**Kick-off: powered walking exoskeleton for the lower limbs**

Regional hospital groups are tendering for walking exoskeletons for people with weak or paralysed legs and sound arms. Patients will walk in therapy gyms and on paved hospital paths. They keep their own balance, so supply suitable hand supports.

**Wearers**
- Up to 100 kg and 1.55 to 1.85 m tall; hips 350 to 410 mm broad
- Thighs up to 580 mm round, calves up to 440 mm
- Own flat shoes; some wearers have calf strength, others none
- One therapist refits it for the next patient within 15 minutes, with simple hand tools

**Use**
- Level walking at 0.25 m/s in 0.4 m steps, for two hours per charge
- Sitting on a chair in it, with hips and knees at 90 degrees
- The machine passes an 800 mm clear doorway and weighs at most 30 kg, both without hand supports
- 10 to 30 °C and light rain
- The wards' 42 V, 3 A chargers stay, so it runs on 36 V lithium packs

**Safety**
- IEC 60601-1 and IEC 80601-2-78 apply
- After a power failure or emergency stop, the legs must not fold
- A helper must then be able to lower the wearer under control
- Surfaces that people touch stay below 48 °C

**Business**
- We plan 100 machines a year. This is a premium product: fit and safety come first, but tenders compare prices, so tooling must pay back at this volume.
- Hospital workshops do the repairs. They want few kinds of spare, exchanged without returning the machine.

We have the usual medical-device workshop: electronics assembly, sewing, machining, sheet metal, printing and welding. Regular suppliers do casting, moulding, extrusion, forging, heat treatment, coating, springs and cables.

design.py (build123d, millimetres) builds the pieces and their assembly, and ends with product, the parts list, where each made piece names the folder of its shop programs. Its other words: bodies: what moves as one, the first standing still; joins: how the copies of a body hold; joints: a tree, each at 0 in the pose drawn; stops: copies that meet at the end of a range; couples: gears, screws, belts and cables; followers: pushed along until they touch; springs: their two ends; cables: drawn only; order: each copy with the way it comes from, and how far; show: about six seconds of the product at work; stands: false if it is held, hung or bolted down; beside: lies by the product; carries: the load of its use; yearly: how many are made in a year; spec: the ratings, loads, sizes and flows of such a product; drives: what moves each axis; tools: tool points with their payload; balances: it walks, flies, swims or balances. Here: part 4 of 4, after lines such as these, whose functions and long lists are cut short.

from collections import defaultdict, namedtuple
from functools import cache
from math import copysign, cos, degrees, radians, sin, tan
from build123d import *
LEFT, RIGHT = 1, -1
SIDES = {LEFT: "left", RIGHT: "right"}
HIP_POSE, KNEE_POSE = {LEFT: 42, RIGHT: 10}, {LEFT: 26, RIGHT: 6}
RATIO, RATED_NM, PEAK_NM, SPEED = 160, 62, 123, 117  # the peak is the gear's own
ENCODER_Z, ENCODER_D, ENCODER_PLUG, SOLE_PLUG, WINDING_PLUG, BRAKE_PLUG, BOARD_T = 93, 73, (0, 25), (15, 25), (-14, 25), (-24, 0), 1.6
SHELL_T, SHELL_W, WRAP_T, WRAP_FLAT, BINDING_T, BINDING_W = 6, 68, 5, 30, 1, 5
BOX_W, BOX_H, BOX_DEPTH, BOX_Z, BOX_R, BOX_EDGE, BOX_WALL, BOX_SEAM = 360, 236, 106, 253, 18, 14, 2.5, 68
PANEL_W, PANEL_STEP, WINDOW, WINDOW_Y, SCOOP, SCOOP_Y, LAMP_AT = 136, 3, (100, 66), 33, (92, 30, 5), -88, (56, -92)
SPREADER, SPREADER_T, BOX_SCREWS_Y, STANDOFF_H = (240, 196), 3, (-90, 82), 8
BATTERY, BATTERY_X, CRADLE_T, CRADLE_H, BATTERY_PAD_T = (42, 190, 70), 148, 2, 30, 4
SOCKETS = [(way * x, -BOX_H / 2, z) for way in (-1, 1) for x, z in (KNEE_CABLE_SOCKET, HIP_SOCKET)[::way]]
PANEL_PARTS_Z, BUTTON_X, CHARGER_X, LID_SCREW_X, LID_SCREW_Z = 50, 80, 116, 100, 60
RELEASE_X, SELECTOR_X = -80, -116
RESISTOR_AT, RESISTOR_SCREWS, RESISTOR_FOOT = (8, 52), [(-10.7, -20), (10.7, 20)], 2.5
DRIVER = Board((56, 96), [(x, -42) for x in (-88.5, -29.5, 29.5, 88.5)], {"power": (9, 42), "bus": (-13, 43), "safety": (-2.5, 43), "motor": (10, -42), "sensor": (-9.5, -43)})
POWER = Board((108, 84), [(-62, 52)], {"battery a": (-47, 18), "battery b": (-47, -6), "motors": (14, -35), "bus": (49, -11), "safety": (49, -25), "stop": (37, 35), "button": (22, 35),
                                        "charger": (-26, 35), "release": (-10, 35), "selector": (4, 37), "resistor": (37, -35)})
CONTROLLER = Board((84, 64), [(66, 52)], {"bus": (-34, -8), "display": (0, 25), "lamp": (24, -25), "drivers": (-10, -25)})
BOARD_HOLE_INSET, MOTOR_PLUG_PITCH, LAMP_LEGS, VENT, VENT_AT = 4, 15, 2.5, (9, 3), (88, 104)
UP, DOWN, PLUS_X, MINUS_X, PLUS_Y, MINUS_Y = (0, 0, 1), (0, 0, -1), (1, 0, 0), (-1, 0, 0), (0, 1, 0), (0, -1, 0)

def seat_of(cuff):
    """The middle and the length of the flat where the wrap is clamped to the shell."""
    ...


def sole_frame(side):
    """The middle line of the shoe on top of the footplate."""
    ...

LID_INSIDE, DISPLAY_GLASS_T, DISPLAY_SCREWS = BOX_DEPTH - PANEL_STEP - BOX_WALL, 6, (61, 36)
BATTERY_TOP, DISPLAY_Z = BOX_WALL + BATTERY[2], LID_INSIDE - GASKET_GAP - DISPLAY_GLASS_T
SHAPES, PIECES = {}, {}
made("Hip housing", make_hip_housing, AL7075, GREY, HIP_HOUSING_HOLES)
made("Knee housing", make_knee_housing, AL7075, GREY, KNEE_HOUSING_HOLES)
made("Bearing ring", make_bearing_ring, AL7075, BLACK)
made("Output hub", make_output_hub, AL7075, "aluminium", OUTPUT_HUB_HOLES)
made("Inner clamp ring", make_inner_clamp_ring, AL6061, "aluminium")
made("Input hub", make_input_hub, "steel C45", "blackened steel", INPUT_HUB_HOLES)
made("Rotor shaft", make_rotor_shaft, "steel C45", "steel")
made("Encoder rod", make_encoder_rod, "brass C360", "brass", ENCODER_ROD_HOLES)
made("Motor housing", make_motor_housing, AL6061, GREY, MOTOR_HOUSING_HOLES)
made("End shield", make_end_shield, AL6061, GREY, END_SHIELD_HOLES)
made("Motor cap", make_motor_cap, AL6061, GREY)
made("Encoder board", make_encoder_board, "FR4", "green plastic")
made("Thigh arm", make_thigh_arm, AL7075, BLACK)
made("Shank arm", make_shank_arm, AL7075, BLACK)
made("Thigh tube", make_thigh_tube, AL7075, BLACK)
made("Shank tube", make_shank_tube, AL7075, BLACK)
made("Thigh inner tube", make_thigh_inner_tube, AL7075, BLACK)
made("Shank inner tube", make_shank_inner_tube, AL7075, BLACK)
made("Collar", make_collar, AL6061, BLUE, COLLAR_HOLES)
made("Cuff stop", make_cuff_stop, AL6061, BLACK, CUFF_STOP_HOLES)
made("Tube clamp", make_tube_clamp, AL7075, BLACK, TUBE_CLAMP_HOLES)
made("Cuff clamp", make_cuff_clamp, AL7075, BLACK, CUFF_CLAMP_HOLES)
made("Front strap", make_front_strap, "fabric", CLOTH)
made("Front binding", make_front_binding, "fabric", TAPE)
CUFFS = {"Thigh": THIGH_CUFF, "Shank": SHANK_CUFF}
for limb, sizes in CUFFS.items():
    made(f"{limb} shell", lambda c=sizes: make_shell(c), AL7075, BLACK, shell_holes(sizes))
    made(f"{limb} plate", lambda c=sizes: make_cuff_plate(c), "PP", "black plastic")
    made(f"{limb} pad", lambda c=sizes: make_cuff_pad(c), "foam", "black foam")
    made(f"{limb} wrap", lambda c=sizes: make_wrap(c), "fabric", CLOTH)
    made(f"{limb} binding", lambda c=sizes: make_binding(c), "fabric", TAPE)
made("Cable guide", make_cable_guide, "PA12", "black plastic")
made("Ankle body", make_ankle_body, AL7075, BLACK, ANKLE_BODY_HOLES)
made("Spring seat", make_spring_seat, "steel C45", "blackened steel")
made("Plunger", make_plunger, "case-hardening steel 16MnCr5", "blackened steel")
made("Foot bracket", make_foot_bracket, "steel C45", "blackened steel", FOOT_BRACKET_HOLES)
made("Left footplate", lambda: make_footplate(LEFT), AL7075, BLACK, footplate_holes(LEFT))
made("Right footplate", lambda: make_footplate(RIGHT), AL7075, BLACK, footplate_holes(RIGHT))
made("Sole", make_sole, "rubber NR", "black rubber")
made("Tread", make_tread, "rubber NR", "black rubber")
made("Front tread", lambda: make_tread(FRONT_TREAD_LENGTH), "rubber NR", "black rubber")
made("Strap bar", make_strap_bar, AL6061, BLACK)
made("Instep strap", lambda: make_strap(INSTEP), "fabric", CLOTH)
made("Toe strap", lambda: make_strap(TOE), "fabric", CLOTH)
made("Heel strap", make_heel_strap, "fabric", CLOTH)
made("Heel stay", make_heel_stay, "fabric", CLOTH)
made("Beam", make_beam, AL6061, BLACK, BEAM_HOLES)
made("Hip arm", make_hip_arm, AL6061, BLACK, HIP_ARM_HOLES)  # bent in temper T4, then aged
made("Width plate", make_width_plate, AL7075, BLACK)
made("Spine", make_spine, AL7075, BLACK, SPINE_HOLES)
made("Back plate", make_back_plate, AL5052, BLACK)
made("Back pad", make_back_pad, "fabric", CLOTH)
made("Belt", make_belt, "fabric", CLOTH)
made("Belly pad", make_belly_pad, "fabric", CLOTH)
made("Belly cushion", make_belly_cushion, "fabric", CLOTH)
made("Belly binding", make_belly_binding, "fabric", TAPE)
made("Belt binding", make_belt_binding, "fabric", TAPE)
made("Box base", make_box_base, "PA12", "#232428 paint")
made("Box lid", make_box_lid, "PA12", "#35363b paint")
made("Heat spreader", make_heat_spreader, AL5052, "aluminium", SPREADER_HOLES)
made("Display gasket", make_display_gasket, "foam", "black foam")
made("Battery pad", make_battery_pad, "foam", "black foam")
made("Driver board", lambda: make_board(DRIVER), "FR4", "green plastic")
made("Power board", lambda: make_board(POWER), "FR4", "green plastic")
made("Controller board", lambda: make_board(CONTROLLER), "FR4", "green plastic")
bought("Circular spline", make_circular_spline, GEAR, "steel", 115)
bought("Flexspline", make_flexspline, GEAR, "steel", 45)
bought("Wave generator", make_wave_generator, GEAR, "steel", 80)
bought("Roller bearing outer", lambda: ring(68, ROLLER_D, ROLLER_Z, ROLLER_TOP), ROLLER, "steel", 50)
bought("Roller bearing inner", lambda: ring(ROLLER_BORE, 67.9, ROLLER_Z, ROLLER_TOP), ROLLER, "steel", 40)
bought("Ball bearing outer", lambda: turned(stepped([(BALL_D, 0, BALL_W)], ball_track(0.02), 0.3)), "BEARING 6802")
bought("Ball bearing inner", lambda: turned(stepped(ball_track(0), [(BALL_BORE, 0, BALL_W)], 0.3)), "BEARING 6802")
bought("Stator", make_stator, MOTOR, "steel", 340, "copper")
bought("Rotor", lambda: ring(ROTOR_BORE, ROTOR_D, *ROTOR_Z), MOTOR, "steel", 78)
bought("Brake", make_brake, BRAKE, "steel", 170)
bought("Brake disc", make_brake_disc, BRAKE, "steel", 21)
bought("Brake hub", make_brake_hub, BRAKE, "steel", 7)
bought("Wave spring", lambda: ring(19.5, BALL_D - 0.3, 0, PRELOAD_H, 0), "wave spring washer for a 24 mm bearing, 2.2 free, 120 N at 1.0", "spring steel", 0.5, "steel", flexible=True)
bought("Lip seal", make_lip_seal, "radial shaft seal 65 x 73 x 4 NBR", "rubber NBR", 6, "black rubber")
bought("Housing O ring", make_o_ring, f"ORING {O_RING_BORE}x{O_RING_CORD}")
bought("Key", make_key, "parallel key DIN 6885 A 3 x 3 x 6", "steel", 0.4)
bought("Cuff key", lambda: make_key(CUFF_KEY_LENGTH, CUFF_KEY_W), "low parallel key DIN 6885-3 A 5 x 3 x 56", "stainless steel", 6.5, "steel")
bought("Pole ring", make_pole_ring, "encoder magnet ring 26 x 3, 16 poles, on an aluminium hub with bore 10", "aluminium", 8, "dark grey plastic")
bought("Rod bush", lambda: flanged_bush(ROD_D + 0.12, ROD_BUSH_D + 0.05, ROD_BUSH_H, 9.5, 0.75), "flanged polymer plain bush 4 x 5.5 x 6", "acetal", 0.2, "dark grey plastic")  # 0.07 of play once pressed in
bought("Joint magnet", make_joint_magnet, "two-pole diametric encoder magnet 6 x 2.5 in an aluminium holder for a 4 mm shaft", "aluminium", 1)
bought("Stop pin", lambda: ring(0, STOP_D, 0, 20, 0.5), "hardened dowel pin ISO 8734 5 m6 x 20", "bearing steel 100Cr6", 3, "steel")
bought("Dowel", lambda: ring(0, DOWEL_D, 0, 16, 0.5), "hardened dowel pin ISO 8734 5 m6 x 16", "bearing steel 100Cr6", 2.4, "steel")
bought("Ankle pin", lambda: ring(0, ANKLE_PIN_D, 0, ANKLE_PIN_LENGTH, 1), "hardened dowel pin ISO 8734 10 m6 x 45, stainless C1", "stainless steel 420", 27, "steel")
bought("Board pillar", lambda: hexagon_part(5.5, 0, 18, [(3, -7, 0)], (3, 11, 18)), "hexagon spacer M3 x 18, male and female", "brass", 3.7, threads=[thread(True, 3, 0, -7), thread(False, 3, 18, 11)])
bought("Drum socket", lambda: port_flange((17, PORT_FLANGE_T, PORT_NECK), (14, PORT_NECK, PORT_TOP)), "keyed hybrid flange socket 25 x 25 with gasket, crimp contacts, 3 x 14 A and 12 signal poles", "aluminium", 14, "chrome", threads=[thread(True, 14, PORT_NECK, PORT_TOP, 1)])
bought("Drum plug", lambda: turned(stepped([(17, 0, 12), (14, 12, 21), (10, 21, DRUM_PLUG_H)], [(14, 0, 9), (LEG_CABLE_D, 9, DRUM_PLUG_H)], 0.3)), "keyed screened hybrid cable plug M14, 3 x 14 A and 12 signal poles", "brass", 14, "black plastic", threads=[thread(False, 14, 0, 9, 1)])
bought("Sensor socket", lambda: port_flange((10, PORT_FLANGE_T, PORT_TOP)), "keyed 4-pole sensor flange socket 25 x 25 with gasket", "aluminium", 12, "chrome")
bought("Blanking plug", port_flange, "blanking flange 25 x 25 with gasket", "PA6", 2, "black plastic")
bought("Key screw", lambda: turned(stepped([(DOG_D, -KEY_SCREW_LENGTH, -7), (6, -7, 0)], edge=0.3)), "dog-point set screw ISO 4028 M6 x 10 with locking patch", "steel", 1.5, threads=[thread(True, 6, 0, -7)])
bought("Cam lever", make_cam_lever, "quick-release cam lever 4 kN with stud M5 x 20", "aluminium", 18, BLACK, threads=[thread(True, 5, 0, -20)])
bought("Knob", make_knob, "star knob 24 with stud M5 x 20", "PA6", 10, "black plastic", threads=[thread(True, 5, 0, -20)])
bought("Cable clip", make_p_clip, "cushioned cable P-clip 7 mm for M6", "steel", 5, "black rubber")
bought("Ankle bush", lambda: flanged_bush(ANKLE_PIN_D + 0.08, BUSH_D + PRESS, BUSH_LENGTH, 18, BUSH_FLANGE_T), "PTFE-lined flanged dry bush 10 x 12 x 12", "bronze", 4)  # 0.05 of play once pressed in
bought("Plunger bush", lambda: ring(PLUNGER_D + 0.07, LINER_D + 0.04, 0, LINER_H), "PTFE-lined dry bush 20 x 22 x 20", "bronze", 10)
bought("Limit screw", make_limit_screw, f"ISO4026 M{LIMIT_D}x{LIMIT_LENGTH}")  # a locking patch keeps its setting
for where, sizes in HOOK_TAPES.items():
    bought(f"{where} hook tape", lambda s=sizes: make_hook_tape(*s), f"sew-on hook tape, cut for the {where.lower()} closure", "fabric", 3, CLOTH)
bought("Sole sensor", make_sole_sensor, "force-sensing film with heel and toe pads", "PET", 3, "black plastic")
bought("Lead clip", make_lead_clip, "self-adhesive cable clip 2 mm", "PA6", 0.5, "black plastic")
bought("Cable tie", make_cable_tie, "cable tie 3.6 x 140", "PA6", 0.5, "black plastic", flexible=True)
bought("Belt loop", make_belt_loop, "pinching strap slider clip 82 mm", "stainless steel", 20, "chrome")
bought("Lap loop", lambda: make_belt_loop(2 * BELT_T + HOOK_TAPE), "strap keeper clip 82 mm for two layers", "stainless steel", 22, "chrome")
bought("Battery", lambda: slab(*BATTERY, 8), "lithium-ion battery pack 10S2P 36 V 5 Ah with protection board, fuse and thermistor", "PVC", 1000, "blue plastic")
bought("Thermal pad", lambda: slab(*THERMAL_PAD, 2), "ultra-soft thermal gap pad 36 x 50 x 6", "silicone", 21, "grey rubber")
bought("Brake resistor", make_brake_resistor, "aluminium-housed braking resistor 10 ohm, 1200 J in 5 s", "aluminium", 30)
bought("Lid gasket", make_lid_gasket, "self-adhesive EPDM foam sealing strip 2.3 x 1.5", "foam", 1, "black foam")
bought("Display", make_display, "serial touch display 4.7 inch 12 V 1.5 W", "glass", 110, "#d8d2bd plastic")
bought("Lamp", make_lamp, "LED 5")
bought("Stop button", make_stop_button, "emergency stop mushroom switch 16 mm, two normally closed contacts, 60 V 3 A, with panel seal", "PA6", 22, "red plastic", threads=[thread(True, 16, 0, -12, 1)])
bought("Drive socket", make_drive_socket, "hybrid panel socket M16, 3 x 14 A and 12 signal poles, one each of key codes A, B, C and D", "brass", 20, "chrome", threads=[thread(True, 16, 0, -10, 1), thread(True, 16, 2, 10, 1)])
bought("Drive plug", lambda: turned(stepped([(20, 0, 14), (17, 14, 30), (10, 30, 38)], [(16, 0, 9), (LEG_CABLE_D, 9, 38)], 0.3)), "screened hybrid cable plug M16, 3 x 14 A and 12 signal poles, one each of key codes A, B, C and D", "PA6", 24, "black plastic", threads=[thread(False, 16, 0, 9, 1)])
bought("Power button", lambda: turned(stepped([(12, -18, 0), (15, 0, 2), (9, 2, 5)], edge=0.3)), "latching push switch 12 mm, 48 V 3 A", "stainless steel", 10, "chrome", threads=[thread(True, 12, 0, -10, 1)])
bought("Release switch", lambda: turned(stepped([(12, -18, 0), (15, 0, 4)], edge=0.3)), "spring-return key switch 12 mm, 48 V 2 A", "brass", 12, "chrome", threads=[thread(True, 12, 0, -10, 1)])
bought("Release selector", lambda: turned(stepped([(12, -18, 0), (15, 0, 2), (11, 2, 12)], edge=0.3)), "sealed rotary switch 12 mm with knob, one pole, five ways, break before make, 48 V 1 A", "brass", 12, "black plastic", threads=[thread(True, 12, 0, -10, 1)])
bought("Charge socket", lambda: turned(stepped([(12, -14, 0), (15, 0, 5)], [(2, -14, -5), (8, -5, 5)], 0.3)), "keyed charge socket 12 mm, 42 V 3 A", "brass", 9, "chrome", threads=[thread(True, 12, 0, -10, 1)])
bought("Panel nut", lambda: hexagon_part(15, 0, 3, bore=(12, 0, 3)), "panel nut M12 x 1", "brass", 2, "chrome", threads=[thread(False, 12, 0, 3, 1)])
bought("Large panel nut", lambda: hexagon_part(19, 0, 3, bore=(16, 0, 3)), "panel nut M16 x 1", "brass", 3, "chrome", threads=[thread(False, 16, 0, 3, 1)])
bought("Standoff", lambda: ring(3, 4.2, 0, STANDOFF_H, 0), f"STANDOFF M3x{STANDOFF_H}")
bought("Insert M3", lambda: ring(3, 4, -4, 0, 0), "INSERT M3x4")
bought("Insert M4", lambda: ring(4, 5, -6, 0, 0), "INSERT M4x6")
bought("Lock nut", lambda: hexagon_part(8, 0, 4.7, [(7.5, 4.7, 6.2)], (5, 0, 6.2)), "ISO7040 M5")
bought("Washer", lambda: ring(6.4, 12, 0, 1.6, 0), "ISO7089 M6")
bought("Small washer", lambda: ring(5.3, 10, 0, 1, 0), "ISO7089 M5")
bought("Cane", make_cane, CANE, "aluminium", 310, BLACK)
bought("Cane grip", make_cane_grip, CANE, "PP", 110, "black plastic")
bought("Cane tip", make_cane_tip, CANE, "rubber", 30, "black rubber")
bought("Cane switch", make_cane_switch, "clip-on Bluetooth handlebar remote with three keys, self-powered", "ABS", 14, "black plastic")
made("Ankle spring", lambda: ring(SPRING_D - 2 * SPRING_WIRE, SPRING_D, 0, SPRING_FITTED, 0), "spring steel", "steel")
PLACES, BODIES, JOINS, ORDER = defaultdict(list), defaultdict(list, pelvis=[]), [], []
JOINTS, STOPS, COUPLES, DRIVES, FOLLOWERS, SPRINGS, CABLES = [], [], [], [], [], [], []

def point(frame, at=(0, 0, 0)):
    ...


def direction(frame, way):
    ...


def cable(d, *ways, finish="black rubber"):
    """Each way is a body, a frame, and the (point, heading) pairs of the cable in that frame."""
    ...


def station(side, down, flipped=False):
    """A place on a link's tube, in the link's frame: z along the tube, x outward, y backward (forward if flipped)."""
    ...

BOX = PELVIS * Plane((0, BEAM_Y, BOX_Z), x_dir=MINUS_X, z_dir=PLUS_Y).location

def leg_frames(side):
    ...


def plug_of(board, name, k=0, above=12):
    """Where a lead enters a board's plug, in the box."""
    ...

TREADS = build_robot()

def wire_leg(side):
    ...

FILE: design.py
def wire_box():
    def lead(d, start, end, colour, *between):
        cable(d, ("pelvis", BOX, start, *between, end), finish=f"{colour} plastic")

    def jumper(d, a, b, colour, rise):
        lead(d, (a, UP), (b, DOWN), colour, (((a[0] + b[0]) / 2, (a[1] + b[1]) / 2, max(a[2], b[2]) + rise), (b[0] - a[0], b[1] - a[1], 0)))

    inside = 14 - BOX_H / 2
    for k, (x, _, z) in enumerate(SOCKETS):
        lead(3.5, ((x + 2, inside, z - 2), PLUS_Y), (plug_of(DRIVER, "motor", k), DOWN), "red")
        lead(2.5, ((x - 2, inside, z + 3), PLUS_Y), (plug_of(DRIVER, "sensor", k, 5), DOWN), "grey")
        jumper(2, plug_of(POWER, "safety", above=5), plug_of(DRIVER, "safety", k, 5), "orange", 14 + 4 * k)
        tap = plug_of(POWER, "motors")
        jumper(3.5, (tap[0] + MOTOR_PLUG_PITCH * (k - 3), *tap[1:]), plug_of(DRIVER, "power", k), "red", 16 + 5 * k)
        jumper(2, plug_of(CONTROLLER, "drivers", above=5), plug_of(DRIVER, "bus", k, 5), "yellow", 42 - 6 * k)
    lead(5, ((BATTERY[0] / 2 - BATTERY_X, 80, 62), PLUS_X), (plug_of(POWER, "battery a", above=16), DOWN), "red")
    lead(5, ((BATTERY_X - BATTERY[0] / 2, 46, 66), MINUS_X), (plug_of(POWER, "battery b", above=16), DOWN), "red", ((-60, 46, 66), MINUS_X))
    lead(2, ((0, BOX_H / 2 - 26, PANEL_PARTS_Z), MINUS_Y), (plug_of(POWER, "stop", above=7), DOWN), "yellow", ((-12, 78, 42), (-1, 0, -0.5)))
    lead(2, ((BUTTON_X, inside + 4, PANEL_PARTS_Z), PLUS_Y), (plug_of(POWER, "button", above=7), DOWN), "blue", ((10, 10, 76), (-0.6, 1, 0)))
    lead(2, ((RELEASE_X, inside + 4, PANEL_PARTS_Z), PLUS_Y), (plug_of(POWER, "release", above=7), DOWN), "blue", ((-78, 20, 58), PLUS_Y))
    lead(2.5, ((SELECTOR_X, inside + 4, PANEL_PARTS_Z), PLUS_Y), (plug_of(POWER, "selector", above=5), DOWN), "orange", ((-96, 10, 54), (0.3, 1, 0)), ((-62, 72, 48), (0.4, 1, -0.4)))
    x, y, z = plug_of(POWER, "resistor")
    for way in (-1, 1):
        jumper(2, (RESISTOR_AT[0], RESISTOR_AT[1] + way * 34, BOX_WALL + SPREADER_T + 10), (x + 2 * way, y, z), "red", 16)
    lead(2.5, ((CHARGER_X, inside, PANEL_PARTS_Z), PLUS_Y), (plug_of(POWER, "charger", above=7), DOWN), "red", ((0, 25, 81), (-1, 0.8, 0)))
    lead(2, ((40, WINDOW_Y, DISPLAY_Z - BOARD_T - 5), DOWN), (plug_of(CONTROLLER, "display", above=5), DOWN), "grey")
    x, y, z = plug_of(CONTROLLER, "lamp", above=0)
    for off, colour in ((-LAMP_LEGS / 2, "black"), (LAMP_LEGS / 2, "red")):
        lead(1.2, ((LAMP_AT[0] + off, LAMP_AT[1], LID_INSIDE - 5), DOWN), ((x + off, y, z), DOWN), colour)
    jumper(2, plug_of(POWER, "bus", above=5), plug_of(CONTROLLER, "bus", above=5), "yellow", 16)


wire_leg(LEFT)
wire_leg(RIGHT)
wire_box()


def copies(piece):
    return [at * SHAPES[piece]() for at in PLACES[piece]]


def gait(left, right, seconds):
    moves = {}
    for side, (hip, knee, ankle) in ((LEFT, left), (RIGHT, right)):
        moves |= {f"{SIDES[side]} hip": hip - HIP_POSE[side], f"{SIDES[side]} knee": knee - KNEE_POSE[side], f"{SIDES[side]} ankle": ankle}
    return {"move": moves, "seconds": seconds}

def cuff_load(limb, link, way):
    """The left leg pressing on a shell's seat or pulling at it, against the drive's peak torque."""
    cuff = CUFFS[limb]
    at = link * station(LEFT, cuff.wrap_at, limb == "Shank")
    return {"on": f"{limb} shell-1", "newtons": round(1000 * PEAK_NM / min(cuff.clamp_at, cuff.wrap_at)), "way": direction(at, way), "at": point(at, (seat_of(cuff)[0], cuff.depth + WRAP_T, 0))}


CUFF_LOADS = [cuff_load(limb, link, way) for way in (PLUS_Y, MINUS_Y) for limb, link in (("Thigh", leg_frames(LEFT).thigh), ("Shank", leg_frames(LEFT).shank))]
HEEL_STRIKE, LOADING, STANCE, PUSH_OFF, LIFT, SWING = (26, 6, -8), (20, 12, -4), (10, 6, 0), (-12, 10, 12), (30, 66, 12), (42, 26, 0)
STRIDE = [HEEL_STRIKE, LOADING, STANCE, PUSH_OFF, LIFT, SWING]

if __name__ == "__main__":
    assembly = Compound(children=[
        *copies("Hip housing"),  # Hip housing
        *copies("Knee housing"),  # Knee housing
        *copies("Bearing ring"),  # Bearing ring
        *copies("Output hub"),  # Output hub
        *copies("Inner clamp ring"),  # Inner clamp ring
        *copies("Input hub"),  # Input hub
        *copies("Rotor shaft"),  # Rotor shaft
        *copies("Encoder rod"),  # Encoder rod
        *copies("Motor housing"),  # Motor housing
        *copies("End shield"),  # End shield
        *copies("Motor cap"),  # Motor cap
        *copies("Encoder board"),  # Encoder board
        *copies("Thigh arm"),  # Thigh arm
        *copies("Shank arm"),  # Shank arm
        *copies("Thigh tube"),  # Thigh tube
        *copies("Shank tube"),  # Shank tube
        *copies("Thigh inner tube"),  # Thigh inner tube
        *copies("Shank inner tube"),  # Shank inner tube
        *copies("Collar"),  # Collar
        *copies("Cuff stop"),  # Cuff stop
        *copies("Tube clamp"),  # Tube clamp
        *copies("Cuff clamp"),  # Cuff clamp
        *copies("Front strap"),  # Front strap
        *copies("Front binding"),  # Front binding
        *copies("Thigh shell"),  # Thigh shell
        *copies("Thigh plate"),  # Thigh plate
        *copies("Thigh pad"),  # Thigh pad
        *copies("Thigh wrap"),  # Thigh wrap
        *copies("Thigh binding"),  # Thigh binding
        *copies("Shank shell"),  # Shank shell
        *copies("Shank plate"),  # Shank plate
        *copies("Shank pad"),  # Shank pad
        *copies("Shank wrap"),  # Shank wrap
        *copies("Shank binding"),  # Shank binding
        *copies("Cable guide"),  # Cable guide
        *copies("Ankle body"),  # Ankle body
        *copies("Spring seat"),  # Spring seat
        *copies("Plunger"),  # Plunger
        *copies("Foot bracket"),  # Foot bracket
        *copies("Left footplate"),  # Left footplate
        *copies("Right footplate"),  # Right footplate
        *copies("Sole"),  # Sole
        *copies("Tread"),  # Tread
        *copies("Front tread"),  # Front tread
        *copies("Strap bar"),  # Strap bar
        *copies("Instep strap"),  # Instep strap
        *copies("Toe strap"),  # Toe strap
        *copies("Heel strap"),  # Heel strap
        *copies("Heel stay"),  # Heel stay
        *copies("Beam"),  # Beam
        *copies("Hip arm"),  # Hip arm
        *copies("Width plate"),  # Width plate
        *copies("Spine"),  # Spine
        *copies("Back plate"),  # Back plate
        *copies("Back pad"),  # Back pad
        *copies("Belt"),  # Belt
        *copies("Belly pad"),  # Belly pad
        *copies("Belly cushion"),  # Belly cushion
        *copies("Belly binding"),  # Belly binding
        *copies("Belt binding"),  # Belt binding
        *copies("Box base"),  # Box base
        *copies("Box lid"),  # Box lid
        *copies("Heat spreader"),  # Heat spreader
        *copies("Display gasket"),  # Display gasket
        *copies("Battery pad"),  # Battery pad
        *copies("Driver board"),  # Driver board
        *copies("Power board"),  # Power board
        *copies("Controller board"),  # Controller board
        *copies("Circular spline"),  # Circular spline
        *copies("Flexspline"),  # Flexspline
        *copies("Wave generator"),  # Wave generator
        *copies("Roller bearing outer"),  # Roller bearing outer
        *copies("Roller bearing inner"),  # Roller bearing inner
        *copies("Ball bearing outer"),  # Ball bearing outer
        *copies("Ball bearing inner"),  # Ball bearing inner
        *copies("Stator"),  # Stator
        *copies("Rotor"),  # Rotor
        *copies("Brake"),  # Brake
        *copies("Brake disc"),  # Brake disc
        *copies("Brake hub"),  # Brake hub
        *copies("Wave spring"),  # Wave spring
        *copies("Lip seal"),  # Lip seal
        *copies("Housing O ring"),  # Housing O ring
        *copies("Key"),  # Key
        *copies("Cuff key"),  # Cuff key
        *copies("Pole ring"),  # Pole ring
        *copies("Rod bush"),  # Rod bush
        *copies("Joint magnet"),  # Joint magnet
        *copies("Stop pin"),  # Stop pin
        *copies("Dowel"),  # Dowel
        *copies("Ankle pin"),  # Ankle pin
        *copies("Board pillar"),  # Board pillar
        *copies("Drum socket"),  # Drum socket
        *copies("Drum plug"),  # Drum plug
        *copies("Sensor socket"),  # Sensor socket
        *copies("Blanking plug"),  # Blanking plug
        *copies("Key screw"),  # Key screw
        *copies("Cam lever"),  # Cam lever
        *copies("Knob"),  # Knob
        *copies("Cable clip"),  # Cable clip
        *copies("Ankle bush"),  # Ankle bush
        *copies("Plunger bush"),  # Plunger bush
        *copies("Limit screw"),  # Limit screw
        *copies("Thigh hook tape"),  # Thigh hook tape
        *copies("Shank hook tape"),  # Shank hook tape
        *copies("Front hook tape"),  # Front hook tape
        *copies("Belt hook tape"),  # Belt hook tape
        *copies("Instep hook tape"),  # Instep hook tape
        *copies("Toe hook tape"),  # Toe hook tape
        *copies("Sole sensor"),  # Sole sensor
        *copies("Lead clip"),  # Lead clip
        *copies("Cable tie"),  # Cable tie
        *copies("Belt loop"),  # Belt loop
        *copies("Lap loop"),  # Lap loop
        *copies("Battery"),  # Battery
        *copies("Thermal pad"),  # Thermal pad
        *copies("Brake resistor"),  # Brake resistor
        *copies("Lid gasket"),  # Lid gasket
        *copies("Display"),  # Display
        *copies("Lamp"),  # Lamp
        *copies("Stop button"),  # Stop button
        *copies("Drive socket"),  # Drive socket
        *copies("Drive plug"),  # Drive plug
        *copies("Power button"),  # Power button
        *copies("Release switch"),  # Release switch
        *copies("Release selector"),  # Release selector
        *copies("Charge socket"),  # Charge socket
        *copies("Panel nut"),  # Panel nut
        *copies("Large panel nut"),  # Large panel nut
        *copies("Standoff"),  # Standoff
        *copies("Insert M3"),  # Insert M3
        *copies("Insert M4"),  # Insert M4
        *copies("Lock nut"),  # Lock nut
        *copies("Washer"),  # Washer
        *copies("Small washer"),  # Small washer
        *copies("Cane"),  # Cane
        *copies("Cane grip"),  # Cane grip
        *copies("Cane tip"),  # Cane tip
        *copies("Cane switch"),  # Cane switch
        *copies("Ankle spring"),  # Ankle spring
        *copies("Sunk screw M6x25"),  # Sunk screw M6x25
        *copies("Button screw M5x12"),  # Button screw M5x12
        *copies("Cap screw M4x10"),  # Cap screw M4x10
        *copies("Cap screw M5x20"),  # Cap screw M5x20
        *copies("Cap screw M6x25"),  # Cap screw M6x25
        *copies("Cap screw M3x12"),  # Cap screw M3x12
        *copies("Sunk screw M3x16"),  # Sunk screw M3x16
        *copies("Cap screw M5x12"),  # Cap screw M5x12
        *copies("Sunk screw M4x12"),  # Sunk screw M4x12
        *copies("Sunk screw M4x16"),  # Sunk screw M4x16
        *copies("Cap screw M3x6"),  # Cap screw M3x6
        *copies("Cap screw M4x16"),  # Cap screw M4x16
        *copies("Button screw M3x6"),  # Button screw M3x6
        *copies("Button screw M3x8"),  # Button screw M3x8
        *copies("Sunk screw M3x25"),  # Sunk screw M3x25
        *copies("Button screw M5x35"),  # Button screw M5x35
        *copies("Button screw M5x40"),  # Button screw M5x40
        *copies("Cap screw M5x16"),  # Cap screw M5x16
        *copies("Button screw M4x12"),  # Button screw M4x12
        *copies("Button screw M4x5"),  # Button screw M4x5
        *copies("Sunk screw M5x16"),  # Sunk screw M5x16
        *copies("Sunk screw M3x12"),  # Sunk screw M3x12
        *copies("Button screw M5x45"),  # Button screw M5x45
        *copies("Button screw M3x5"),  # Button screw M3x5
        *copies("Button screw M5x16"),  # Button screw M5x16
        *copies("Button screw M4x8"),  # Button screw M4x8
    ])

product = {
    "name": "Lower-limb walking exoskeleton",
    "yearly": 100,
    "pieces": PIECES,
    "bodies": BODIES,
    "joins": JOINS,
    "joints": JOINTS,
    "stops": STOPS,
    "couples": COUPLES,
    "followers": FOLLOWERS,
    "springs": SPRINGS,
    "drives": DRIVES,
    "tools": [{"on": TREADS[side][0], "at": point(leg_frames(side).foot * sole_frame(side)), "payload_kg": 7} for side in SIDES],
    "carries": [{"on": TREADS[RIGHT], "newtons": 1000}],  # a wearer of 100 kg on the standing foot
    "cables": CABLES,
    "order": ORDER,
    "show": [gait(phase, STRIDE[k - 3], 1) for k, phase in enumerate(STRIDE)],
    "balances": True,  # it walks, but the wearer keeps the balance
    "stands": False,
    "beside": [f"{piece}-{k}" for piece in ("Cane", "Cane grip", "Cane tip") for k in (1, 2)] + ["Cane switch-1"],
    "spec": {"grams": 23900, "volts": 36, "loads": CUFF_LOADS},
}
